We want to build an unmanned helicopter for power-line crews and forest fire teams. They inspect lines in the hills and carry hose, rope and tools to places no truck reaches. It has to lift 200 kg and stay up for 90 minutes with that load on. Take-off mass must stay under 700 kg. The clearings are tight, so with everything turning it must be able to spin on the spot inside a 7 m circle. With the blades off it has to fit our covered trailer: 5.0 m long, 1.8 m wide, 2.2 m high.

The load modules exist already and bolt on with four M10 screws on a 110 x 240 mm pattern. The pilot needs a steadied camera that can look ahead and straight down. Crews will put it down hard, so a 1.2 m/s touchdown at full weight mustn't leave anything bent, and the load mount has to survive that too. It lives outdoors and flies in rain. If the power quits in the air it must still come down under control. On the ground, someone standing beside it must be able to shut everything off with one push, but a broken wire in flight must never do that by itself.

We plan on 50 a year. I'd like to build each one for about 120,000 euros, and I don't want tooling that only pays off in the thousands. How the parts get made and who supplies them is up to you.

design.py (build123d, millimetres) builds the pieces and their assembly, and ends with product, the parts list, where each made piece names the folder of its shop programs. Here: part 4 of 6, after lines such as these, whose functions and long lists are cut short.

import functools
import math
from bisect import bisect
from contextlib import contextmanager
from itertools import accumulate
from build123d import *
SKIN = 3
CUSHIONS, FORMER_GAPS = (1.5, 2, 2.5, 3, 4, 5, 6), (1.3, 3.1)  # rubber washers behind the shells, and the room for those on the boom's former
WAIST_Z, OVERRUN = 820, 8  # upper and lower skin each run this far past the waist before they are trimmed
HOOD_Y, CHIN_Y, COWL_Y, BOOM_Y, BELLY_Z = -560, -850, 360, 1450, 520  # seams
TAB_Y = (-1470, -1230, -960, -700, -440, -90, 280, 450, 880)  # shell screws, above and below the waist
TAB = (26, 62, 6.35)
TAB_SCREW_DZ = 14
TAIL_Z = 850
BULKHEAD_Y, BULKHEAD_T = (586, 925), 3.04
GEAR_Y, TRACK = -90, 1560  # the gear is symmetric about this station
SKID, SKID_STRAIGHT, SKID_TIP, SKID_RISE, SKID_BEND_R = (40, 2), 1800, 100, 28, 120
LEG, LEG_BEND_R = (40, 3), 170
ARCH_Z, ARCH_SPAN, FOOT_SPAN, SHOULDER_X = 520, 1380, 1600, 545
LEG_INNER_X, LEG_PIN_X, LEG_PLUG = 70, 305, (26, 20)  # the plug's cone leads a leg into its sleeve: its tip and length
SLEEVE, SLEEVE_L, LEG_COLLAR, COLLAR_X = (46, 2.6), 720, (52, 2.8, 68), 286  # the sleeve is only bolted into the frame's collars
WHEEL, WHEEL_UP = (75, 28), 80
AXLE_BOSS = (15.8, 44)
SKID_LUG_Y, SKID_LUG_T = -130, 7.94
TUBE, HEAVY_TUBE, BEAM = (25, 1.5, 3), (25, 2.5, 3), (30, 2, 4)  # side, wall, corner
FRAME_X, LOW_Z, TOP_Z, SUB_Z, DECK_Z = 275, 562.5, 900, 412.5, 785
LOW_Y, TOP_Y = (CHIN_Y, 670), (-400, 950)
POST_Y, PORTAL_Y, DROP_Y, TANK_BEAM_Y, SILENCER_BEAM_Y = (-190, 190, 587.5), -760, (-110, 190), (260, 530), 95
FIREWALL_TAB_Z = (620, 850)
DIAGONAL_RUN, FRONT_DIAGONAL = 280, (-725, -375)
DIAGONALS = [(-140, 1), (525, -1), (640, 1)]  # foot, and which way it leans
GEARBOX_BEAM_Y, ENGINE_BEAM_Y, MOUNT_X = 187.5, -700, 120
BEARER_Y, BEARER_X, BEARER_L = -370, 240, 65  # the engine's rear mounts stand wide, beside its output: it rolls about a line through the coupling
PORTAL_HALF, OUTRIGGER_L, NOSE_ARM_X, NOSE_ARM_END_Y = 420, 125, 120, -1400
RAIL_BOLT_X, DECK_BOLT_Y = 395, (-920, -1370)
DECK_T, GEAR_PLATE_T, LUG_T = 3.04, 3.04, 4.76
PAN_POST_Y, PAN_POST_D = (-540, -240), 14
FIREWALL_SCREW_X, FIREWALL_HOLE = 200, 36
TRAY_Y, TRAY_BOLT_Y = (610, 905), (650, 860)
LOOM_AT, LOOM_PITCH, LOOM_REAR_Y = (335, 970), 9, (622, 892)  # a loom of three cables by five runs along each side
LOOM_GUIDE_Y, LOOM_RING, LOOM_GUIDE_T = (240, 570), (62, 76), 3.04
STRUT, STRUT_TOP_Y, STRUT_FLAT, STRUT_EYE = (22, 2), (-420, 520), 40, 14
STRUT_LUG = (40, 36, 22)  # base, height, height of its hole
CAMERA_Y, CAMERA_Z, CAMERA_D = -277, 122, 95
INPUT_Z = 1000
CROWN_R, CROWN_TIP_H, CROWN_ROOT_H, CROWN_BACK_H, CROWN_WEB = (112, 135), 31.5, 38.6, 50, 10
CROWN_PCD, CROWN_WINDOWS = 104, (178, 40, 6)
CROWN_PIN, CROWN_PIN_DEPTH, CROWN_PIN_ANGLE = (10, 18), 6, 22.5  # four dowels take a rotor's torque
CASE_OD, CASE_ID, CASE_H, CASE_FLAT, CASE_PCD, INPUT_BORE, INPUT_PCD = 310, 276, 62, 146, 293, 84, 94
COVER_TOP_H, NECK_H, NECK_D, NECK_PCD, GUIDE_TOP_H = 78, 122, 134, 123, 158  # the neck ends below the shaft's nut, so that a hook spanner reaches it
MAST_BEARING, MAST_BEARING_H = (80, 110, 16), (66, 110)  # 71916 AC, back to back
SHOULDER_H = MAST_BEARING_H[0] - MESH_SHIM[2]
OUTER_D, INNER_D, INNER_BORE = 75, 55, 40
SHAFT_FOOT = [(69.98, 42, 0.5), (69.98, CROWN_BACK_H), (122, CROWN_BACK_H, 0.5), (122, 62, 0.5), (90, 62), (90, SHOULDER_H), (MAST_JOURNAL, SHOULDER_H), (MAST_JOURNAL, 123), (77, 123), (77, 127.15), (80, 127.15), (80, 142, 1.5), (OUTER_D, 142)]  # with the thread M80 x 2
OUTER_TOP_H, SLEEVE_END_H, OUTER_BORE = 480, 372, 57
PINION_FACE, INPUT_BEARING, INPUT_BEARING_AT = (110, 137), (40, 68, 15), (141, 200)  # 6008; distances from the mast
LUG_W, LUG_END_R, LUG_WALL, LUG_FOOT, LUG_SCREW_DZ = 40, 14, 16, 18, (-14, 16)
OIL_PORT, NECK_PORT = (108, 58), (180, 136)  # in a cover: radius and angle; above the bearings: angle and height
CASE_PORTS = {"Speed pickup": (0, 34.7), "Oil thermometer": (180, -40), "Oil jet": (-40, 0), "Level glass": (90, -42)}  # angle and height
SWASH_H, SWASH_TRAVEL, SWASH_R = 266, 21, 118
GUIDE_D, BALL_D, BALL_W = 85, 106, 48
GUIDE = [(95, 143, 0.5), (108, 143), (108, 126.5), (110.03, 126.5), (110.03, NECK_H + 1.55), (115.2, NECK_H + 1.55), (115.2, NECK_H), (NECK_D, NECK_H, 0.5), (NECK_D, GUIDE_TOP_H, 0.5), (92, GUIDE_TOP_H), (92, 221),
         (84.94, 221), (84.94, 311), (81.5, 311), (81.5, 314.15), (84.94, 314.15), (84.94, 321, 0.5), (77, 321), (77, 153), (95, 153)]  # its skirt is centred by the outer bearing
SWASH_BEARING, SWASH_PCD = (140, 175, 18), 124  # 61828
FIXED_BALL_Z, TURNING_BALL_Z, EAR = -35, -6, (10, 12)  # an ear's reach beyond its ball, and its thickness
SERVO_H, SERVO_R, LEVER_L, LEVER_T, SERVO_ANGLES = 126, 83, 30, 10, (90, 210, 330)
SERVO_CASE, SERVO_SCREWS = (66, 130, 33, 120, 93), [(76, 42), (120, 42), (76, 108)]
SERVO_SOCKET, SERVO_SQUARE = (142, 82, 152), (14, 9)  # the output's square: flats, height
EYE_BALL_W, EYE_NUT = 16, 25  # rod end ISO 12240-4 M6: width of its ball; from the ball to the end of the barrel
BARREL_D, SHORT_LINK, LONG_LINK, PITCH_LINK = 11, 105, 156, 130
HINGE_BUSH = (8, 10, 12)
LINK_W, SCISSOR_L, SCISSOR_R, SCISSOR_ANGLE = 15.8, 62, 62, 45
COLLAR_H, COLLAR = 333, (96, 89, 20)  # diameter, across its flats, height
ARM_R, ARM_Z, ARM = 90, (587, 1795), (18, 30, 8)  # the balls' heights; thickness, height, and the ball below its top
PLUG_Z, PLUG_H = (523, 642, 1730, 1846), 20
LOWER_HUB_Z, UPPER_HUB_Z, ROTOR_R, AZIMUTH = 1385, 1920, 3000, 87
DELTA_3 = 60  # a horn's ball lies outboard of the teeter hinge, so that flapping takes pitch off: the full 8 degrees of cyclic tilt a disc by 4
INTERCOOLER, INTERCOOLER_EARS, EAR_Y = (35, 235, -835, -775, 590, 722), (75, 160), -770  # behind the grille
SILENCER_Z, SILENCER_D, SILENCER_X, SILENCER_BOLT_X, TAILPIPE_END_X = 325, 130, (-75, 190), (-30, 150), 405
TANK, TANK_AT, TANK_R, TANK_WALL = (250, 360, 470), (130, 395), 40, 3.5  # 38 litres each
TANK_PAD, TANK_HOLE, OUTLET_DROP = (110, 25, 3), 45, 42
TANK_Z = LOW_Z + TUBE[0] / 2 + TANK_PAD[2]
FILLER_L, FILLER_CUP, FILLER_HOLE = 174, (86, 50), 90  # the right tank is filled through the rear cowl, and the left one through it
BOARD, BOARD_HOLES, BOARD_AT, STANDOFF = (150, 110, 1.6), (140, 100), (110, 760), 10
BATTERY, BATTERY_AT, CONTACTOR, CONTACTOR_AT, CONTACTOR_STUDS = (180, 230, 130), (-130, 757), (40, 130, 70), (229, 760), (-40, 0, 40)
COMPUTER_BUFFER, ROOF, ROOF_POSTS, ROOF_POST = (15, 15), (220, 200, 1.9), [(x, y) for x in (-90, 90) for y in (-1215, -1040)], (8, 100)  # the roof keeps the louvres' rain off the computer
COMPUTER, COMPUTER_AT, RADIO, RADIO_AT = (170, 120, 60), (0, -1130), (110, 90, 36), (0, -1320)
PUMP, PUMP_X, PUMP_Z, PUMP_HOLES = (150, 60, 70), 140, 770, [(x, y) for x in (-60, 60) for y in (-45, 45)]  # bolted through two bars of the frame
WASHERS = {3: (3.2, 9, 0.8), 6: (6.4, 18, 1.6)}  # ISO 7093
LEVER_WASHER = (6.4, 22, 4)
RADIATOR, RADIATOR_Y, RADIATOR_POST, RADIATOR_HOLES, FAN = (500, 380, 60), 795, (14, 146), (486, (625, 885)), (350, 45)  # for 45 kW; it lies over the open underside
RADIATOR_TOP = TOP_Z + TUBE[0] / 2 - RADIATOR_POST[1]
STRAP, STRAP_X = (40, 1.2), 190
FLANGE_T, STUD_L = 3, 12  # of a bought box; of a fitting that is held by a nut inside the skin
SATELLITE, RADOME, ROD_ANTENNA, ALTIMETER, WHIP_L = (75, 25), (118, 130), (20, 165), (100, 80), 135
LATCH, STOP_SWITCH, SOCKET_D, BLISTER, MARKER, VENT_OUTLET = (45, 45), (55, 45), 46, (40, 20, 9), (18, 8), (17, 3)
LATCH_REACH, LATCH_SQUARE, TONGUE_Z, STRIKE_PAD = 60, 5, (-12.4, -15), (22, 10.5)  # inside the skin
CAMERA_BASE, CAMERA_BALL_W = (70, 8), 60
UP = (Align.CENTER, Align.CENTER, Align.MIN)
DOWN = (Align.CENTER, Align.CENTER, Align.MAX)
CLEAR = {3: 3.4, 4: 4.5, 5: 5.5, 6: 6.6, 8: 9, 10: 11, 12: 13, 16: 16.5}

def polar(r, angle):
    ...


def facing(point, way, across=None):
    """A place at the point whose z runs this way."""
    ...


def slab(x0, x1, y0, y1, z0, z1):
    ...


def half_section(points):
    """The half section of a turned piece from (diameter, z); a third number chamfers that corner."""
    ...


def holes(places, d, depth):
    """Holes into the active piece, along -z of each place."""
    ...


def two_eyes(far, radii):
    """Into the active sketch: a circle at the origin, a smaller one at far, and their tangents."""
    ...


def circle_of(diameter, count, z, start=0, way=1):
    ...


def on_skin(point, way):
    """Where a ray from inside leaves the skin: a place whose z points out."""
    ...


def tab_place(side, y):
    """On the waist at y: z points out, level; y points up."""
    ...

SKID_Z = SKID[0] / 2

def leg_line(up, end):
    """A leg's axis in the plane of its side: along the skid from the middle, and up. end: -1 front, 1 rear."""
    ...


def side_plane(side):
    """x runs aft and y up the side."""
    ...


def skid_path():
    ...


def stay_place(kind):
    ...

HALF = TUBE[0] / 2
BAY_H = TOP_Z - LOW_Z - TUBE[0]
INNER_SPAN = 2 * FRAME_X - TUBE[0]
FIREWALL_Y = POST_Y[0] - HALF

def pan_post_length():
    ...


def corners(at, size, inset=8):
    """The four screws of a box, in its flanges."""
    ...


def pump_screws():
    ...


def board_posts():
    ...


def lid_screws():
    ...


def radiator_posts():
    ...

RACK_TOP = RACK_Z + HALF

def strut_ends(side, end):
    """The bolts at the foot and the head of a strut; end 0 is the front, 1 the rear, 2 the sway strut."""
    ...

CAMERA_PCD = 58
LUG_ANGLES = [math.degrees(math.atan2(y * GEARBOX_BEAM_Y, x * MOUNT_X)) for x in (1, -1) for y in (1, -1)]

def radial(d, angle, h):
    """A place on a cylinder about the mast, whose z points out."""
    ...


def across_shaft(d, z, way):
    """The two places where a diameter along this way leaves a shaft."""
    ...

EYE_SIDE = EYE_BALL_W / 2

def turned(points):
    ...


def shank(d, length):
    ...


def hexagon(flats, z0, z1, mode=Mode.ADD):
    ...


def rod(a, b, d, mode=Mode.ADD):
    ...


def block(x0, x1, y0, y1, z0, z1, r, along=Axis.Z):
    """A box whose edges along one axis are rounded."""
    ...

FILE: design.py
def make_servo_case():
    """x runs out from the mast, z is the gearbox's."""
    u0, u1, v0, v1, height = SERVO_CASE
    top = COVER_TOP_H + height
    with BuildPart() as part:
        block(u0, u1, v0, v1, COVER_TOP_H, top, 6)
        for u in (u0 + 17, u1 - 17):  # the two motors
            rod((u, v0 + 23, top - 9), (u, v1 - 22, top - 9), 28)
        with Locations([(u1, v0 + 31, COVER_TOP_H + 14 + 9 * k) for k in range(5)]):
            Box(4, 44, 4, mode=Mode.SUBTRACT)
        rod(SERVO_SOCKET, (u1, *SERVO_SOCKET[1:]), 18)
        rod((SERVO_R, v0, SERVO_H), (SERVO_R, v0 + 6.2, SERVO_H), 30.4, Mode.SUBTRACT)
        holes([Pos(u, v, top) for u, v in SERVO_SCREWS], CLEAR[6], height)
    return part.part


def make_servo_output():
    """Its face is z = 0. The square is ordered ground, 0.01 to 0.03 under size, so that the lever has no backlash."""
    with BuildPart() as part:
        Cylinder(15, SERVO_CASE[2] + 6 - EYE_SIDE - LEVER_T, align=DOWN)
        half = SERVO_SQUARE[0] / 2 - 0.01
        block(-half, half, -half, half, 0, SERVO_SQUARE[1], 1.2)
        holes([Pos(0, 0, SERVO_SQUARE[1])], 6, 13)
    return part.part


def make_probe(length, d, reach=12):
    """A sensor, breather, plug or oil fitting with an M12 x 1.5 thread."""
    with BuildPart() as part:
        revolve(half_section([*shank(12, reach), (d, 0), (d, length, 1.5), (0, length)]), Axis.Z)
        hexagon(19, 0, 7)
    return part.part


def make_oil_jet():
    """Its nose stands between the crown gears, and two holes in its side aim at the meshes."""
    with BuildPart() as part:
        add(make_probe(26, 13))
        Cylinder(4, 36, align=DOWN)
        holes([facing((0, 0, -30), (x, 4, -1.5)) * Pos(0, 0, 5) for x in (1, -1)], 1.2, 4)
    return part.part


def flanged_box(size, screw):
    """The case of a bought unit on z = 0, with a flange along each side."""
    length, width, height = size
    block(-length / 2, length / 2, -width / 2, width / 2, 0, height, 6)
    block(-length / 2 - 15, length / 2 + 15, -width / 2, width / 2, 0, FLANGE_T, 5)
    holes([Pos(x, y, FLANGE_T) for x, y in corners((0, 0), size)], CLEAR[screw], FLANGE_T)


def make_battery():
    with BuildPart() as part:
        flanged_box(BATTERY, 5)
        for y in (-15, 15):
            rod((60, y, BATTERY[2]), (60, y, BATTERY[2] + 12), 16)
    return part.part


def make_contactor():
    with BuildPart() as part:
        flanged_box(CONTACTOR, 4)
        for y in CONTACTOR_STUDS:
            rod((0, y, CONTACTOR[2]), (0, y, CONTACTOR[2] + 12), 22)
    return part.part


def make_flight_computer():
    with BuildPart() as part:
        flanged_box(COMPUTER, 4)
        with Locations([(x, 0, COMPUTER[2]) for x in range(-70, 71, 14)]):
            Box(7, COMPUTER[1] - 20, 8, mode=Mode.SUBTRACT)
        for x in (-60, -20, 20, 60):
            rod((x, -COMPUTER[1] / 2 - 12, 28), (x, COMPUTER[1] / 2 + 12, 28), 20)
    return part.part


def make_radio():
    with BuildPart() as part:
        flanged_box(RADIO, 4)
        for x in (-36, -12, 12, 36):
            rod((x, -RADIO[1] / 2 - 10, 20), (x, RADIO[1] / 2 + 10, 20), 10)
    return part.part


def make_pump():
    """Pump and filter on a plate that lies on z = 0; the ports point along y."""
    length, depth, height = PUMP
    with BuildPart() as part:
        block(-length / 2, length / 2, -height / 2 - 19, height / 2 + 19, 0, FLANGE_T, 8)
        block(-30, 30, -height / 2, height / 2, 0, depth - 14, 6)
        for y, d in ((-17, 32), (17, 33)):
            rod((-length / 2 + 4, y, 24), (length / 2 - 4, y, 24), d)
        for x in (-14, 14):
            rod((x, 0, 30), (x, height / 2 + 12, 30), 11)
        holes([Pos(x, y, FLANGE_T) for x, y in PUMP_HOLES], CLEAR[5], FLANGE_T)
    return part.part


def tank_plug(body):
    """Into the active piece: a rubber plug, drawn swollen under the tank's wall, and the turned body on it."""
    d = TANK_HOLE
    revolve(half_section([(0, -16), (d - 3, -16), (d + 1.2, -8), (d + 1.2, -TANK_WALL - 0.8), (d, -TANK_WALL - 0.2), (d, 0), (68, 0), *body]), Axis.Z)


def make_tank_cap():
    """With vent and level sender."""
    with BuildPart() as part:
        tank_plug([(68, 14, 3), (12, 14), (12, 28, 1), (0, 28)])
    return part.part


def make_filler_neck():
    """Its cap stands in a cup, which drains overboard."""
    (cup, deep), top = FILLER_CUP, FILLER_L
    with BuildPart() as part:
        tank_plug([(68, 8, 2), (48, 8), (48, top - deep), (cup, top - deep, 4), (cup, top), (cup - 4, top), (cup - 4, top - deep + 8), (48, top - deep + 8), (48, top - 20), (62, top - 20), (62, top - 2, 3), (0, top - 2)])
        for z, reach in ((top - deep + 10, cup / 2 + 12), (70, 38)):  # drain and vent
            rod((reach - 15, 0, z), (reach, 0, z), 7)
    return part.part


def make_tank_outlet():
    """Hangs along z; the wide stub is for the balance hose, and a drain valve is at its end."""
    with BuildPart() as part:
        tank_plug([(68, 6, 2), (40, 6), (40, OUTLET_DROP + 16, 3), (14, OUTLET_DROP + 16), (14, OUTLET_DROP + 28, 1), (0, OUTLET_DROP + 28)])
        for reach, d in ((-45, 25), (38, 8)):
            rod((0, 0, OUTLET_DROP), (reach, 0, OUTLET_DROP), d)
    return part.part


def make_tank_pad():
    with BuildPart() as part:
        Box(*TANK_PAD, align=UP)
    return part.part


def strap_screws(x):
    return [facing((x, y + way * (HALF + STRAP[1]), LOW_Z), (0, way, 0)) for y, way in zip(TANK_BEAM_Y, (-1, 1))]


def make_tank_strap():
    """Goes round a tank from one of its beams to the other; drawn in y and z, about x = 0."""
    (width, thick), floor, (y0, y1) = STRAP, TANK_Z, TANK_BEAM_Y
    with BuildPart() as part:
        with BuildSketch(Plane.YZ):
            with Locations((TANK_AT[1], floor + TANK[2] / 2)):
                RectangleRounded(TANK[1] + 2 * thick, TANK[2] + 2 * thick, TANK_R + thick)
            with Locations((TANK_AT[1], LOW_Z + 1)):
                Rectangle(y1 - y0 + TUBE[0] + 2 * thick, TUBE[0] + 2 + 2 * TANK_PAD[2])
            with Locations((TANK_AT[1], floor + TANK[2] / 2)):
                RectangleRounded(TANK[1], TANK[2], TANK_R, mode=Mode.SUBTRACT)
            with Locations((TANK_AT[1], LOW_Z + 1)):
                Rectangle(y1 - y0 + TUBE[0], TUBE[0] + 4 + 2 * TANK_PAD[2], mode=Mode.SUBTRACT)
        extrude(amount=width / 2, both=True)
        block(-width / 2 - 2, width / 2 + 2, TANK_AT[1] - 40, TANK_AT[1] + 40, floor + TANK[2] + 0.5, floor + TANK[2] + 14, 4)  # its buckle
        holes(strap_screws(0), CLEAR[5], thick)
    return part.part


def stud(d=12):
    return shank(d, STUD_L)


def make_satellite_antenna():
    d, height = SATELLITE
    with BuildPart() as part:
        revolve(half_section([*stud(), (d - 16, 0), (d - 16, 6), (d, 9), (d, height), (0, height)]), Axis.Z)
        fillet(part.edges().sort_by(Axis.Z)[-1], 9)
    return part.part


def make_radome():
    d, height = RADOME
    with BuildPart() as part:
        revolve(half_section([*stud(), (d + 8, 0), (d + 8, 22, 2), (d, 22), (d, height, 10), (26, height), (20, height + 16, 3), (0, height + 16)]), Axis.Z)
    return part.part


def make_rod_antenna():
    d, length = ROD_ANTENNA
    return turned([*stud(), (d + 10, 0), (d + 10, 14, 2), (d, 14), (d, length, 3), (0, length)])


def make_altimeter():
    d, height = ALTIMETER
    return turned([*stud(), (d, 0), (d, height, 8), (0, height)])


def make_whip_antenna():
    """A swivel foot on z = 0, and the whip, which hangs along -y."""
    with BuildPart() as part:
        revolve(half_section([*stud(), (30, 0), (30, 8, 2), (18, 8), (18, 36), (0, 36)]), Axis.Z)
        add(Rot(90, 0, 0) * Pos(0, 34, 0) * Solid.revolve(half_section([(0, -26), (28, -26, 3), (28, 22, 3), (20, 22), (16, WHIP_L, 3), (0, WHIP_L)]), 360, Axis.Z))
        with Locations((0, 42, 34)):
            Torus(18, 1.5)  # its lifting ring
    return part.part


def bezel(size, d, height):
    """A rectangular plate on the skin with a round recess, on its threaded barrel."""
    revolve(half_section([*stud(d), (0, 0)]), Axis.Z)
    block(-size[0] / 2, size[0] / 2, -size[1] / 2, size[1] / 2, 0, height, 7)
    holes([Pos(0, 0, height)], size[1] - 12, height - 1.5)


def make_latch():
    with BuildPart() as part:
        bezel(LATCH, 12, 4)
        holes([Pos(0, 0, 4)], 7.6, 4 + STUD_L)
    return part.part

def make_latch_spindle():
    """A disc with a finger bar outside, and a square for the tongue inside."""
    top, low = TONGUE_Z
    with BuildPart() as part:
        revolve(half_section([(0, top), (7.5, top), (7.5, 1.6), (30, 1.6), (30, 2.6), (0, 2.6)]), Axis.Z)
        block(-14, 14, -3, 3, 2, 4, 2)
        block(-LATCH_SQUARE / 2, LATCH_SQUARE / 2, -LATCH_SQUARE / 2, LATCH_SQUARE / 2, low + 0.2, top, 0.5)
        holes([facing((0, 0, low), (0, 0, -1))], 3, 8)
    return part.part


def make_latch_tongue():
    """Reaches along x under the next shell."""
    top, low = TONGUE_Z
    with BuildPart() as part:
        with BuildSketch(Plane.XY.offset(low)):
            two_eyes(Vector(LATCH_REACH, 0), (9, 7))
            Rectangle(LATCH_SQUARE + 0.05, LATCH_SQUARE + 0.05, mode=Mode.SUBTRACT)
        extrude(amount=top - low)
    return part.part


def make_stop_switch():
    with BuildPart() as part:
        bezel(STOP_SWITCH, 22, 8)
        Cylinder(13, 7, align=UP)
        Cylinder(9, 34, align=DOWN)
    return part.part


def make_key_switch():
    """With its key out."""
    with BuildPart() as part:
        revolve(half_section([*stud(22), (30, 0), (30, 9, 1.5), (19, 9), (19, 12, 1), (0, 12)]), Axis.Z)
        Cylinder(9, 45, align=DOWN)
        with Locations((0, 0, 12)):
            Box(2, 9, 8, mode=Mode.SUBTRACT)
    return part.part


def make_socket():
    return turned([*stud(), (SOCKET_D, 0), (SOCKET_D, 3, 1.5), (SOCKET_D - 14, 3), (SOCKET_D - 14, 7, 2), (0, 7)])


def make_marker_light():
    d, height = MARKER
    return turned([*stud(), (d, 0), (d, height, 4), (0, height)])


def make_vent_outlet():
    d, height = VENT_OUTLET
    return turned([(6, -STUD_L), *stud()[1:], (d, 0), (d, height, 1), (6, height)])


def make_blister():
    length, width, height = BLISTER
    with BuildPart() as part:
        with BuildSketch():
            SlotOverall(length, width, rotation=90)
        extrude(amount=height)
        fillet(part.edges().group_by(Axis.Z)[-1], height - 1)
        revolve(half_section([*stud(), (0, 0)]), Axis.Z)
    return part.part


def make_camera_base():
    """The three parts of the camera are drawn about the middle of its ball."""
    d, height = CAMERA_BASE
    top = RACK_TOP - CAMERA_Z
    with BuildPart() as part:
        revolve(half_section([(20.2, top - height), (d, top - height, 1), (d, top), (0, top), (0, top - 3), (20.2, top - 3)]), Axis.Z)
        holes(circle_of(CAMERA_PCD, 3, top, 90), 5, 7)
    return part.part


def make_camera_yoke():
    r, half, top = CAMERA_D / 2, CAMERA_BALL_W / 2 + 0.3, RACK_TOP - CAMERA_Z - CAMERA_BASE[1] - 0.2
    with BuildPart() as part:
        Sphere(r, rotation=(0, 90, 0))
        block(-half - 6, half + 6, -16, 16, 0, top, 4)
        add(slab(-half, half, -r - 1, r + 1, -r - 1, r + 0.6), mode=Mode.SUBTRACT)
        rod((0, 0, top), (0, 0, top + 5), 20)
        rod((-half - 6.2, 0, 0), (half + 6.2, 0, 0), 14.2, Mode.SUBTRACT)
    return part.part


def make_camera_ball():
    r, half = CAMERA_D / 2, CAMERA_BALL_W / 2
    with BuildPart() as part:
        Sphere(r, rotation=(0, 90, 0))
        Box(2 * half, 3 * r, 3 * r, mode=Mode.INTERSECT)
        rod((-half - 6, 0, 0), (half + 6, 0, 0), 14)
        for x, z, d in ((-6, 6, 34), (17, -12, 12)):  # lenses
            rod((x, -r, z), (x, 13 - r, z), d, Mode.SUBTRACT)
    return part.part


# ================================================================ where each copy stands, what it moves with, and how it goes in
PLACES, BODIES, STEPS, BODY = {}, {"airframe": []}, [[]], ["airframe"]
JOINS, JOINTS, LOOPS, STOPS, DRIVES = [], [], [], [], []
X, Y, Z = Vector(1, 0, 0), Vector(0, 1, 0), Vector(0, 0, 1)
SIDES = (1, -1)
ROTOR = Rot(0, 0, AZIMUTH)
OUTER_MAST, INNER_MAST = Rot(0, 0, AZIMUTH + DELTA_3), Rot(0, 0, AZIMUTH - DELTA_3)  # the pitch links stand on their y axes
INPUT = facing((0, 0, INPUT_Z), -Y, Z)


def numbers(vector):
    return [round(v, 4) + 0.0 for v in Vector(vector)]


def way_of(place, local=Z):
    """Which way one of a place's own directions runs."""
    return (place * Pos(local)).position - place.position


def several(things):
    return things if isinstance(things, list) else [things]


def enter(piece, place, body=None, **joins):
    """One more copy; weld=, press= and the like name what it is joined to."""
    PLACES.setdefault(piece, []).append(place)
    name = f"{piece}-{len(PLACES[piece])}"
    BODIES.setdefault(body or BODY[-1], []).append(name)
    JOINS.extend([name, other, kind] for kind, others in joins.items() for other in several(others))
    return name


def step(names, way, travel, **words):
    STEPS[-1].append({"put": several(names), **({"from": numbers(way.normalized()), "travel": travel} if travel else {}), **words})
    return names


def put(piece, place, way=None, travel=40, **words):
    """A copy that comes from this way, or else along its own z."""
    return step(enter(piece, place, **words), way_of(place) if way is None else way, travel)


def put_all(piece, places, travel=40, **words):
    return [put(piece, place, travel=travel, **words) for place in places]


def screw(piece, heads, nuts_at=None):
    """Screws at these places; with lock nuts that far below the heads."""
    d, length = (float(size) for size in piece.split()[-1].lstrip("M").split("x"))
    names = put_all(piece, heads, length + 5)
    if nuts_at:
        put_all(f"Lock nut M{d:g}", [head * Pos(0, 0, -nuts_at) * Rot(180, 0, 0) for head in heads], length - nuts_at + 2)
    return names


@contextmanager
def group(name, way=None, travel=0, **words):
    """What is put inside is built aside first, and then goes in as one."""
    STEPS.append([])
    yield
    steps = STEPS.pop()
    STEPS[-1].append({"group": name, "steps": steps})
    step("@" + name, way, travel, **words)


@contextmanager
def moving(body):
    BODY.append(body)
    yield
    BODY.pop()


def joint(name, kind, on, at, axis, span=None, moves=None, **words):
    """The body that a joint moves has the joint's name, unless another is given."""
    JOINTS.append({"name": name, "type": kind, "on": on, "moves": moves or name, "at": numbers(at), "axis": numbers(axis), **({"range": span} if span else {}), **words})


def copies(piece, shape):
    return [place * shape for place in PLACES[piece]]


def lying(point, way):
    """A level tube from this point: its own y points up."""
    return facing(point, way, Z.cross(way))


# ---------------------------------------------------------------- frame
def sleeved(tube, points, way=Z, piece="Tube sleeve"):
    """Welds a sleeve into a tube's hole at each of these points of its axis."""
    put_all(piece, [facing(point, way) for point in points], 30, weld=tube)
    return tube


def cross_tube(y, way, **joins):
    return sleeved(put("Cross tube", lying((-INNER_SPAN / 2, y, LOW_Z), X), way, **joins), [(side * STRAP_X, y, LOW_Z) for side in SIDES], Y)


def mount_beam(y, z, on, piece="Mount beam"):
    tube = put(piece, lying((-FRAME_X - HALF, y, z + BEAM[0] / 2), X), Z, weld=on)
    put_all("Mount boss", [Pos(side * MOUNT_X, y, z) for side in SIDES], weld=tube)
    return tube


def loom_place(side, y):
    return facing((side * LOOM_AT[0], y, LOOM_AT[1]), -Y * side, X * side)


def strut_plane(side, end):
    """The way across a strut's flat ends: level, and outward."""
    foot, head = strut_ends(side, end)
    across = Z.cross(head - foot).normalized()
    return across * math.copysign(1, across.X * side)


def strut_lug(side, end, top, on):
    across, up = strut_plane(side, end), -Z if top else Z
    put("Strut lug", facing(strut_ends(side, end)[top] - up * STRUT_LUG[2] - across * (STRUT[1] + LUG_T), across, up.cross(across)), up, weld=on)


def lay_frame():
    low, top = LOW_Z + HALF, TOP_Z + HALF
    first = cross_tube(TANK_BEAM_Y[0], Z)
    lower = [put("Lower longeron", lying((side * FRAME_X, LOW_Y[0], LOW_Z), Y), X * side, weld=first) for side in SIDES]
    for y in (TANK_BEAM_Y[1], LOW_Y[0] + HALF):
        cross_tube(y, Z, weld=lower)
    bar = put("Engine beam", lying((-INNER_SPAN / 2, ENGINE_BEAM_Y, LOW_Z), X), Z, weld=lower)
    put_all("Mount boss", [Pos(side * MOUNT_X, ENGINE_BEAM_Y, LOW_Z - BEAM[0] / 2) for side in SIDES], weld=bar)
    upper, posts, portal, subs, plates = [], [], [], [], []
    for side, base in zip(SIDES, lower):
        x = side * FRAME_X
        posts.append([put("Post", Pos(x, y, low), weld=base) for y in POST_Y])
        braces = [put(piece, facing((x, y, low), (0, lean * run, BAY_H), (0, lean * BAY_H, -run)), Z, weld=base)
                  for piece, run, (y, lean) in [*(("Diagonal", DIAGONAL_RUN, foot) for foot in DIAGONALS), ("Front diagonal", FRONT_DIAGONAL[1] - FRONT_DIAGONAL[0], (FRONT_DIAGONAL[0], 1))]]
        upper.append(sleeved(put("Upper longeron", lying((x, TOP_Y[0], TOP_Z), Y), Z, weld=posts[-1] + braces), [(x, y, TOP_Z) for y in TRAY_BOLT_Y]))
        bearer = put("Engine bearer", lying((x + side * HALF, BEARER_Y, top + BEAM[0] / 2), -X * side), Z, weld=upper[-1])
        put("Mount boss", Pos(side * BEARER_X, BEARER_Y, top), weld=bearer)
        for z in FIREWALL_TAB_Z:
            put("Grille tab", facing((x + side * HALF, FIREWALL_Y, z), -Y, Z * side), X * side, weld=posts[-1][0])
        for y in LOOM_GUIDE_Y:
            put("Loom guide", loom_place(side, y), Z, weld=upper[-1])
        for y, post in zip(POST_Y, posts[-1]):
            sleeved(put("Outrigger", lying((x + side * HALF, y, DECK_Z - HALF), X * side), weld=post), [(side * RAIL_BOLT_X, y, DECK_Z - HALF)])
        portal.append(put("Portal post", Pos(x, PORTAL_Y, low), weld=base))
        drops = [put("Drop post", facing((x, y, LOW_Z - HALF), -Z, X), weld=base) for y in DROP_Y]
        subs.append(put("Sub bar", lying((x, DROP_Y[0] - HALF, SUB_Z), Y), -Z, weld=drops))
        for y in PAN_POST_Y:
            put("Pan post", Pos(x, y, LOW_Z - HALF - pan_post_length()), -Z, weld=base)
        for end in (0, 1):
            strut_lug(side, end, 1, base)
        plates.append([[put("Gear plate", facing((x + dx, GEAR_Y + end * ARCH_SPAN / 2, ARCH_Z), X, Y), -Z, 60, weld=base) for dx in (HALF, -HALF - GEAR_PLATE_T)] for end in (-1, 1)])
    mount_beam(GEARBOX_BEAM_Y, top, upper)
    sleeved(mount_beam(-GEARBOX_BEAM_Y, top, upper, "Firewall beam"), [(side * FIREWALL_SCREW_X, -GEARBOX_BEAM_Y, top + BEAM[0] / 2) for side in SIDES], Y, "Beam sleeve")
    for level in sorted({z for _, z in pump_screws()}):
        bar = put("Firewall bar", lying((-INNER_SPAN / 2, POST_Y[0], level), X), -Y, weld=[row[0] for row in posts])
        sleeved(bar, [(x, POST_Y[0], z) for x, z in pump_screws() if z == level], Y)
    bar = sleeved(put("Silencer bar", lying((-INNER_SPAN / 2, SILENCER_BEAM_Y, SUB_Z), X), -Z, weld=subs), [(x, SILENCER_BEAM_Y, SUB_Z) for x in SILENCER_BOLT_X])
    for side in SIDES:
        strut_lug(side, 2, 1, bar)
    for y in BULKHEAD_Y:
        put("Bulkhead", lying((0, y, TAIL_Z), Y), Z, 150, weld=upper)
    bar = sleeved(put("Portal beam", lying((-PORTAL_HALF, PORTAL_Y, DECK_Z - HALF), X), Z, weld=portal), [(side * RAIL_BOLT_X, PORTAL_Y, DECK_Z - HALF) for side in SIDES])
    for side in SIDES:
        x = side * NOSE_ARM_X
        put("Tall loom guide", loom_place(side, PORTAL_Y), Z, weld=bar)
        arm = sleeved(put("Nose arm", lying((x, PORTAL_Y - HALF, DECK_Z - HALF), -Y), weld=bar), [(x, y, DECK_Z - HALF) for y in DECK_BOLT_Y])
        put("Grille tab", facing((x, CHIN_Y, DECK_Z - TUBE[0]), -Y, X), -Z, weld=arm)
    for x in INTERCOOLER_EARS:
        put("Grille tab", facing((x, EAR_Y, DECK_Z - TUBE[0]), -Y, X), -Z, weld=bar)
    for k, end in enumerate((-1, 1)):
        y = GEAR_Y + end * ARCH_SPAN / 2
        for side, pairs in zip(SIDES, plates):
            put("Leg collar", facing((side * COLLAR_X, y, ARCH_Z), X * side, Y), travel=90, weld=pairs[k])
        put("Arch sleeve", facing((0, y, ARCH_Z), X, Y), travel=SLEEVE_L)
    put_all("Loom grommet", [loom_place(side, y) * Pos(0, 0, -LOOM_GUIDE_T / 2) for side in SIDES for y in (PORTAL_Y, *LOOM_GUIDE_Y)], 10)


def lay_gear(side):
    plane, turn, name = side_plane(side), Pos(0, GEAR_Y, 0) * Rot(0, 0, 90 - 90 * side), "left" if side > 0 else "right"
    up, skid_place = plane.y_dir, Pos(side * TRACK / 2, GEAR_Y, SKID_Z)
    with group(f"{name} gear", X * side, SLEEVE_L / 2):
        skid = put("Skid", skid_place)
        legs = {-side: put("Leg a", turn * Pos(0, -ARCH_SPAN / 2, ARCH_Z), up, weld=skid)}
        rail = put("Side rail", plane.location * stay_place("rail").location, Y * side, weld=legs[-side])
        legs[side] = put("Leg b", turn * Pos(0, ARCH_SPAN / 2, ARCH_Z), Y * side, weld=[skid, rail])
        put("Rail brace", plane.location * stay_place("upper").location, up + Y, weld=[legs[-1], rail])
        put("Skid lug", facing((side * TRACK / 2, SKID_LUG_Y, SKID[0]), X, Y), Z, weld=skid)
        for end in (-1, 1):
            put("Foot brace", plane.location * Rot(0, 90 + 90 * end, 0) * stay_place("foot").location, up - Y * end, weld=[legs[end], skid])
            tip, knee = (Vector(p) for p in skid_path()[::-end][:2])
            put("Skid plug", skid_place * facing(tip, tip - knee), press=skid)
            put("Leg plug", facing((side * LEG_INNER_X, GEAR_Y + end * ARCH_SPAN / 2, ARCH_Z), -X * side), press=legs[end])
            axle = facing(plane.from_local_coords(leg_line(WHEEL_UP, end)), plane.z_dir * side) * Pos(0, 0, AXLE_BOSS[1] - LEG[0] / 2)
            wheel = f"{name} {'front' if end < 0 else 'rear'} wheel"
            put("Axle boss", axle * Pos(0, 0, -AXLE_BOSS[1]), travel=50, weld=legs[end])
            put("Wheel", axle * Pos(0, 0, 1), body=wheel)
            put("Shoulder screw 10x30", axle, travel=50)
            joint(wheel, "hinge", "airframe", axle.position, way_of(axle))
    screw("Fitted bolt M10x70", [facing((side * LEG_PIN_X, GEAR_Y + end * (ARCH_SPAN + LEG_COLLAR[0]) / 2, ARCH_Z), Y * end, X) for end in (-1, 1)], LEG_COLLAR[0])


def tab_seat(tab):
    """A shell tab stands as far out as the skin lets its corners."""
    width, height, _ = TAB
    foot = DECK_Z + DECK_T - WAIST_Z
    out = way_of(tab)
    hits = [on_skin(tuple((tab * Pos(x, up, -30)).position), tuple(out)) for x in (-width / 2, width / 2) for up in (foot, foot + height - 3)]
    return tab * Pos(0, 0, min((hit.position - tab.position).dot(out) - (SKIN + 0.6) / way_of(hit).dot(out) for hit in hits))


def cushion(seat, gap, on):
    """A self-adhesive rubber washer that fills the gap behind a shell's screw."""
    put(f"Cushion {min(t for t in CUSHIONS if t > gap - 0.02)} mm", seat, travel=10, glue=on)


def shell_tab(place, **joins):
    seat = tab_seat(place)
    tab, out = put("Shell tab", seat, Z, **joins), way_of(seat)
    for spot in (seat * Pos(0, level * TAB_SCREW_DZ, 0) for level in SIDES):
        hit = on_skin(tuple(spot.position - out * 30), tuple(out))
        cushion(spot, (hit.position - spot.position).dot(out) - SKIN / way_of(hit).dot(out), tab)


def lay_decks():
    for side in SIDES:
        with group(f"{'left' if side > 0 else 'right'} waist rail", X * side, 120):
            rail = put("Waist rail", Pos(0, 0, DECK_Z + DECK_T / 2) * Rot(0, 90 - 90 * side, 0), Z)
            for y in TAB_Y[3:]:
                shell_tab(tab_place(side, y), weld=rail)
        screw("Button screw M5x40", [Pos(side * RAIL_BOLT_X, y, DECK_Z + DECK_T) for y in (PORTAL_Y, *POST_Y)], DECK_T + TUBE[0])
    with group("nose deck", -Y, 600):
        deck = put("Nose deck", Pos(0, 0, DECK_Z))
        for side in SIDES:
            for y in TAB_Y[:3]:
                shell_tab(tab_place(side, y), weld=deck)
        top, feet = DECK_Z + DECK_T, corners(COMPUTER_AT, COMPUTER)
        put("Radio", Pos(*RADIO_AT, top))
        screw("Cap screw M4x12", [Pos(x, y, top + FLANGE_T) for x, y in corners(RADIO_AT, RADIO)], FLANGE_T + DECK_T)
        for post, spots, fastener, piece, place, height in (("Computer buffer", feet, "Cap screw M4x8", "Flight computer", Pos(*COMPUTER_AT), (COMPUTER_BUFFER[1], FLANGE_T)),
                                                            ("Roof post", ROOF_POSTS, "Button screw M5x10", "Rain roof", Pos(), (ROOF_POST[1], ROOF[2]))):
            put_all(post, [Pos(x, y, top) for x, y in spots])
            screw(fastener, [facing((x, y, DECK_Z), -Z) for x, y in spots])
            put(piece, place * Pos(0, 0, top + height[0]))
            screw(fastener, [Pos(x, y, top + sum(height)) for x, y in spots])
    screw("Button screw M5x40", [facing((side * NOSE_ARM_X, y, DECK_Z - TUBE[0]), -Z) for side in SIDES for y in DECK_BOLT_Y], DECK_T + TUBE[0])


TRAY_TOP = TOP_Z + HALF + DECK_T


def lay_power():
    with group("power tray", Z, RADIATOR_POST[1] + 30):
        put("Power tray", Pos(0, 0, TRAY_TOP - DECK_T))
        put_all("Standoff", [Pos(x, y, TRAY_TOP) for x, y in board_posts()])
        screw("Cap screw M3x6", [facing((x, y, TRAY_TOP - DECK_T), -Z) for x, y in board_posts()])
        put("Power board", Pos(*BOARD_AT, TRAY_TOP + STANDOFF))
        screw("Cap screw M3x6", [Pos(x, y, TRAY_TOP + STANDOFF + BOARD[2]) for x, y in board_posts()])
        with group("board cover", Z, 60):
            cover = put("Board cover", Pos(*BOARD_AT, TRAY_TOP))
            put_all("Lead grommet", [Pos(BOARD_AT[0] + x, BOARD_AT[1] + side * (BOARD[1] / 2 + 5), TRAY_TOP) for side in SIDES for x in (-38, 38)], way=-Z, press=cover)
            put("Supply grommet", Pos(BOARD_AT[0] - BOARD[0] / 2 - 5, BOARD_AT[1], TRAY_TOP) * Rot(0, 0, 90), -Z, press=cover)
        screw("Cap screw M4x12", [Pos(x, y, TRAY_TOP + FLANGE_T) for x, y in lid_screws()], FLANGE_T + DECK_T)
        put("Battery", Pos(*BATTERY_AT, TRAY_TOP))
        screw("Cap screw M5x16", [Pos(x, y, TRAY_TOP + FLANGE_T) for x, y in corners(BATTERY_AT, BATTERY)], FLANGE_T + DECK_T)
        put("Contactor", Pos(*CONTACTOR_AT, TRAY_TOP))
        screw("Cap screw M4x12", [Pos(x, y, TRAY_TOP + FLANGE_T) for x, y in corners(CONTACTOR_AT, CONTACTOR)], FLANGE_T + DECK_T)
        put_all("Radiator post", [facing((x, y, TRAY_TOP - DECK_T), -Z) for x, y in radiator_posts()])
        screw("Cap screw M5x12", [Pos(x, y, TRAY_TOP) for x, y in radiator_posts()])
    screw("Button screw M5x40", [Pos(side * FRAME_X, y, TRAY_TOP) for side in SIDES for y in TRAY_BOLT_Y], DECK_T + TUBE[0])
    step(enter("Radiator", Pos()), None, 0, path=[[0, 0, -80], [0, 460, 0]])
    screw("Cap screw M5x12", [facing((x, y, RADIATOR_TOP - FLANGE_T), -Z) for x, y in radiator_posts()])


# ---------------------------------------------------------------- gearbox and pitch controls
def half_places(rotor):
    """Each rotor has half of the gearbox: the lower one the top half. The places of its fixed and its turning parts; z runs away from the input axis."""
    over, mast = (0, OUTER_MAST) if rotor == "lower" else (180, INNER_MAST)
    return Pos(0, 0, INPUT_Z) * Rot(0, over, 0), Pos(0, 0, INPUT_Z) * mast * Rot(over, 0, 0)


def ball_bearing(kind, place, way, travel, shaft, housing, inner=None, outer=None):
    """shaft and housing: the bodies of its two rings; inner and outer: the copies that they are pressed on and in."""
    return step([enter(f"{kind} {ring} ring", place, body, **({"press": seat} if seat else {})) for ring, body, seat in (("inner", shaft, inner), ("outer", housing, outer))], way, travel)


SWASH_TILT, SERVO_SWING, SCISSOR_SWING = 10, 45, 32
LINK_RANGE = {"tilt": [-13, 13], "lean": [-13, 13], "turn": [-55, 55]}  # of a rod end: it turns about its bolt


def rod_end(ball, toward, bolt, seat, carrier, pieces=("Jam nut", "Rod end eye", "Rod end ball")):
    """A rod end whose stud points toward the link, with a jam nut that far from its ball; bolt is the way into the piece that carries the ball."""
    out, (nut, eye, inside) = (ball - toward).normalized(), pieces
    put(nut, facing(ball - out * seat, out), travel=10)
    step([enter(eye, facing(ball, out, bolt.cross(out))), enter(inside, Plane(ball, x_dir=bolt.cross(out), z_dir=bolt.cross(out).cross(bolt)).location, carrier)], out, 30)


def ball_screw(ball, bolt, carrier, thick):
    """Right through ball and carrier, with a lock nut; a large washer keeps the eye captive."""
    seat, nut = facing(ball - bolt * EYE_SIDE, -bolt), facing(ball + bolt * (EYE_SIDE + thick), bolt)
    head, away = seat * Pos(0, 0, WASHERS[6][2]), Vector(ball.X, ball.Y)
    with moving(carrier):
        put("Washer M6", seat, travel=10)
        if "servo" in carrier:  # the nut goes in between lever and case
            put("Lock nut M6", nut, away - bolt * away.dot(bolt))
            screw("Cap screw M6x40", [head])
        else:
            head, nut = (nut, head) if "blade" in carrier else (head, nut)
            screw("Cap screw M6x40", [head])
            put("Lock nut M6", nut, travel=23.5 - thick)


def link(name, piece, length, ends, way):
    """A barrel with a rod end at each end; a turnbuckle has a left-hand one at its second. ends: the ball, its bolt's way, its carrier and that one's thickness."""
    (a, pin, on, _), (b, _, other, _) = ends
    left = {"pieces": ("Left-hand jam nut", "Left-hand eye", "Left-hand ball")} if piece == "Turnbuckle" else {}
    with group(name, way, 30), moving(name):
        put(piece, facing((a + b) / 2, b - a))
        for (ball, bolt, carrier, _), far, hand in zip(ends, (b, a), ({}, left)):
            rod_end(ball, far, bolt, ((b - a).length - length) / 2 + EYE_NUT, carrier, **hand)
    for end in ends:
        ball_screw(*end)
    joint(name, "ball", on, a, pin, LINK_RANGE)
    LOOPS.append({"between": [name, other], "type": "ball", "at": numbers(b)})


def hinge_bush(middle, bolt, seat, **words):
    put("Hinge bush", facing(middle - bolt * HINGE_BUSH[2] / 2, bolt), travel=20, press=seat, **words)


def hinged(name, piece, length, pivot, ball, bolt, on, carrier, span):
    """A link that is hinged at its pivot and has a rod end at the ball; both screws go in along bolt."""
    with group(name, -bolt, 30), moving(name):
        hinge_bush(pivot, bolt, put(piece, facing(pivot, bolt, ball - pivot)))
        rod_end(ball, pivot, bolt, (ball - pivot).length - length + EYE_NUT, carrier)
    put("Shoulder screw 8x16", facing(pivot + bolt * EYE_SIDE, -bolt), travel=30, body=on)
    ball_screw(ball, bolt, carrier, EAR[1])
    joint(name, "hinge", on, pivot, bolt, span)
    LOOPS.append({"between": [name, carrier], "type": "ball", "at": numbers(ball)})


def lay_gear_half(rotor):
    fixed, turning = half_places(rotor)
    out, shaft_body = way_of(fixed), f"{rotor} rotor"
    at = lambda h: fixed * Pos(0, 0, h)
    with moving(shaft_body):
        shaft = put("Outer shaft" if rotor == "lower" else "Drive sleeve", turning)
        put("Crown gear", turning * Pos(0, 0, CROWN_BACK_H) * Rot(0, 0, 45 * (rotor == "lower")) * Rot(180, 0, 0))
        screw("Cap screw M8x20", [turning * place for place in circle_of(CROWN_PCD, 8, CROWN_BACK_H - CROWN_WEB, 0, -1)])
        put_all("Crown dowel", [turning * place for place in circle_of(CROWN_PCD, 4, CROWN_BACK_H - CROWN_PIN_DEPTH, CROWN_PIN_ANGLE * out.Z)], 25, press=shaft)
        put("Mesh shim", turning * Pos(0, 0, SHOULDER_H), travel=440)
        if rotor == "lower":
            put("Mast needle bearing", turning * Pos(0, 0, OUTER_TOP_H - 32), press=shaft)
            put("Mast seal", turning * Pos(0, 0, OUTER_TOP_H - 10), press=shaft)
            put("Foot seal", turning * Pos(0, 0, SHAFT_FOOT[0][1]), -out, press=shaft)
        else:
            put("Sleeve O-ring", turning * Pos(0, 0, 57.3), -out)
    cover = f"Gear cover-{len(PLACES.get('Gear cover', [])) + 1}"
    ball_bearing("Mast bearing", at(MAST_BEARING_H[0]), out, 440, shaft_body, "airframe", shaft, cover)
    put("Bearing spacer", turning, travel=420, body=shaft_body)
    with group(f"{rotor} cover", out, 440):
        put("Gear cover", fixed)
        put("Cover O-ring", at(56.6), -out, 10)
        put("Breather" if rotor == "lower" else "Chip detector", fixed * Pos(*polar(*OIL_PORT), COVER_TOP_H))
    ball_bearing("Mast bearing", at(MAST_BEARING_H[1]), out, 400, shaft_body, "airframe", shaft, cover)
    put("Shaft nut", turning * Pos(0, 0, MAST_BEARING_H[1] + MAST_BEARING[2]), travel=380, body=shaft_body)
    with group(f"{rotor} guide", out, 360):
        guide = put("Swash guide", fixed)
        put("Outer seal", at(GUIDE[0][1]), -out, press=guide)
        put("Guide O-ring", at(NECK_H + 0.78), -out, 10)
        put("Oil inlet" if rotor == "lower" else "Drain plug", fixed * radial(NECK_D, *NECK_PORT))
    screw("Cap screw M5x50", [fixed * place for place in circle_of(NECK_PCD, 6, GUIDE_TOP_H, 30)])


def lay_servos(rotor):
    fixed = half_places(rotor)[0]
    for k, angle in enumerate(SERVO_ANGLES, 1):
        seat, lever = fixed * Rot(0, 0, angle), f"{rotor} servo {k}"
        face = seat * facing((SERVO_R, EYE_SIDE + LEVER_T, SERVO_H), -Y, X)
        with group(lever + " unit", way_of(seat, X), 80):
            unit = step([enter("Servo case", seat), enter("Servo output", face, lever)], way_of(seat), 40)
            with moving(lever):
                put("Servo lever", face)
                put("Lever washer", face * Pos(0, 0, LEVER_T))
                screw("Cap screw M6x12", [face * Pos(0, 0, LEVER_T + LEVER_WASHER[2])])
        screw("Cap screw M6x100", [seat * Pos(u, v, COVER_TOP_H + SERVO_CASE[4]) for u, v in SERVO_SCREWS])
        joint(lever, "hinge", "airframe", face.position, way_of(face), [-SERVO_SWING, SERVO_SWING])
        DRIVES.append({"joint": lever, "by": unit, "rated": 30, "peak": 60, "speed": 150})


def lay_swashplate(rotor):
    fixed, turning = half_places(rotor)
    out, shaft_body = way_of(fixed), f"{rotor} rotor"
    plate, spinning = fixed * Pos(0, 0, SWASH_H), turning * Pos(0, 0, SWASH_H)
    slider, still, ring = f"{rotor} collective", f"{rotor} cyclic", f"{rotor} swash bearing"
    index = len(PLACES.get("Fixed ring", [])) + 1
    with group(f"{rotor} swashplate", out, 260):
        put("Turning ring", spinning, body=ring)
        ball_bearing("Swash bearing", plate * Pos(0, 0, -SWASH_BEARING[2]), -out, 30, still, ring, f"Fixed ring-{index}", f"Turning ring-{index}")
        put("Swash circlip", spinning * Pos(0, 0, -SWASH_BEARING[2] - 4.05), -out, 10, body=ring, snap=f"Turning ring-{index}")
        put("Fixed ring", plate, -out, body=still)
        ball = put("Swash ball", plate, body=slider)
        with moving(still):
            put("Ball cap", plate)
            screw("Cap screw M5x20", [plate * place for place in circle_of(SWASH_PCD, 6, 10)])
    clip = put("Guide circlip", fixed * Pos(0, 0, SWASH_H + BALL_W / 2 + SWASH_TRAVEL), travel=170, snap=f"Swash guide-{index}")
    joint(slider, "slide", "airframe", plate.position, out, [-SWASH_TRAVEL, SWASH_TRAVEL])
    joint(still, "ball", slider, plate.position, out, {"tilt": [-SWASH_TILT, SWASH_TILT], "lean": [-SWASH_TILT, SWASH_TILT], "turn": [-3, 3]})
    joint(ring, "hinge", still, plate.position, out)
    STOPS.extend({"joint": slider, "at": end * SWASH_TRAVEL, "between": [ball, stop]} for end, stop in ((1, clip), (-1, f"Swash guide-{index}")))
    for k, angle in enumerate(SERVO_ANGLES, 1):
        seat, lever = fixed * Rot(0, 0, angle), f"{rotor} servo {k}"
        along, pin, ball = way_of(seat, Y), (seat * Pos(SERVO_R + LEVER_L, 0, SERVO_H)).position, (seat * Pos(SWASH_R, 0, SWASH_H + FIXED_BALL_Z)).position
        if k == 1:
            hinged(f"{rotor} guide link", "Guide link", SHORT_LINK, pin, ball, along, lever, still, [-42, 50])
        else:
            link(f"{rotor} servo link {k}", "Link barrel", SHORT_LINK, [(pin, along, lever, LEVER_T), (ball, along, still, EAR[1])], way_of(seat, X))
    put("Drive collar", turning * Pos(0, 0, COLLAR_H), travel=170, body=shaft_body)


def lay_scissor(rotor):
    """The collar's screws, and the scissor that takes the turning ring round."""
    turning, arm = half_places(rotor)[1], f"{rotor} scissor arm"
    side = turning * Rot(0, 0, SCISSOR_ANGLE)
    bolt, pivot, ball = way_of(side, Y), (side * Pos(SCISSOR_R, 0, COLLAR_H)).position, (side * Pos(SWASH_R, 0, SWASH_H + TURNING_BALL_Z)).position
    knee = (pivot + ball) / 2 + (ball - pivot).cross(bolt).normalized() * math.sqrt(SCISSOR_L ** 2 - (ball - pivot).length ** 2 / 4)
    with moving(f"{rotor} rotor"):
        flats = [turning * place for place in across_shaft(COLLAR[1], COLLAR_H, X)]
        if rotor == "lower":
            screw("Cap screw M10x16", flats)  # with high-strength thread lock
        else:  # right through: it also takes the torque from the sleeve into the inner shaft
            screw("Fitted bolt M10x105", flats[:1], COLLAR[1])
        hinge_bush(pivot + bolt * (EYE_SIDE + LINK_W / 2), bolt, put("Scissor arm", facing(pivot + bolt * EYE_SIDE, bolt, knee - pivot), body=arm), body=arm)
        put("Shoulder screw 8x16", facing(pivot + bolt * LINK_W / 2, bolt), travel=30)
    joint(arm, "hinge", f"{rotor} rotor", pivot, bolt, [-SCISSOR_SWING, SCISSOR_SWING])
    hinged(f"{rotor} scissor link", "Scissor link", SCISSOR_L, knee, ball, bolt, arm, f"{rotor} swash bearing", [-SCISSOR_SWING, SCISSOR_SWING])


def ring_ball(rotor, side):
    """The end of a pitch link on a turning ring's ear, on this side of the span."""
    ear = half_places(rotor)[1] * Rot(0, 0, 90 * side * (1 if rotor == "lower" else -1))
    return (ear * Pos(SWASH_R, 0, SWASH_H + TURNING_BALL_Z)).position, way_of(ear, Y), f"{rotor} swash bearing", EAR[1]


def rod_place(side):
    return INNER_MAST * Rot(0, 0, 90 - 90 * side)


def rod_name(side):
    return f"control rod {1 if side > 0 else 2}"


def arm_ball(side, level):
    return (rod_place(side) * Pos(-EYE_SIDE, ARM_R, ARM_Z[level])).position, way_of(rod_place(side), X), rod_name(side), ARM[0] / 2


def lay_rod_arms(level):
    for side in SIDES:
        put("Rod arm", rod_place(side) * Pos(0, 0, ARM_Z[level]), way_of(rod_place(side), Y), body=rod_name(side))


def lay_gearbox():
    middle = Pos(0, 0, INPUT_Z)
    put("Gear case", middle)
    for angle in LUG_ANGLES:
        lug = middle * Rot(0, 0, angle)
        put("Gearbox lug", lug, way_of(lug, X))
        screw("Cap screw M10x30", [lug * facing((CASE_OD / 2 + LUG_WALL, 0, z), X) for z in LUG_SCREW_DZ])
    for piece, port in CASE_PORTS.items():
        put(piece, middle * radial(CASE_OD, *port))
    for rotor in ("upper", "lower"):
        fixed = half_places(rotor)[0]
        with group(f"{rotor} rotor's half", way_of(fixed), 60):
            lay_gear_half(rotor)
        screw("Cap screw M8x20", [fixed * place for place in circle_of(CASE_PCD, 8, 70, 22.5)])
    with group("input", -Y, 50):
        shaft = put("Pinion shaft", INPUT, body="engine output")
        for at in INPUT_BEARING_AT:
            ball_bearing("Input bearing", INPUT * Pos(0, 0, at), -Y, 160, "engine output", "airframe", shaft, "Input housing-1")
            if at == INPUT_BEARING_AT[0]:
                housing = put("Input housing", INPUT, travel=160)
        put("Input circlip", INPUT * Pos(0, 0, INPUT_BEARING_AT[1] + INPUT_BEARING[2] + 0.05), travel=90, body="engine output", snap=shaft)
        put("Input seal", INPUT * Pos(0, 0, 226), travel=80, press=housing)
        put("Input O-ring", INPUT * Pos(0, 0, 142.3), Y, 35)
    screw("Cap screw M6x20", [INPUT * place for place in circle_of(INPUT_PCD, 4, 156, 45)])
    with moving("upper rotor"):
        with group("inner shaft", Z, 1000):
            put("Inner shaft", INNER_MAST)
            for z, way, travel in ((PLUG_Z[1], -Z, 150), (PLUG_Z[0], -Z, 30), (PLUG_Z[2], Z, 270), (PLUG_Z[3], Z, 160)):
                put("Rod guide", INNER_MAST * Pos(0, 0, z), way, travel)
    for rotor in ("upper", "lower"):
        lay_servos(rotor)
        lay_swashplate(rotor)
        lay_scissor(rotor)
    with moving("upper rotor"):
        for piece, d, z in (("Fitted bolt M8x65", INNER_D, PLUG_Z[0]), ("Fitted bolt M8x85", OUTER_D, PLUG_Z[1])):
            screw(piece, [INNER_MAST * facing((d / 2, 0, z), X, Z)], d)
    lay_rod_arms(0)
    for side in SIDES:
        link(f"{rod_name(side)} link", "Long barrel", LONG_LINK, [ring_ball("upper", side), arm_ball(side, 0)], way_of(rod_place(side), Y))
    joint("lower rotor", "hinge", "airframe", middle.position, -Z)
    joint("upper rotor", "hinge", "airframe", middle.position, Z)
    joint("engine output", "hinge", "airframe", middle.position, -Y)
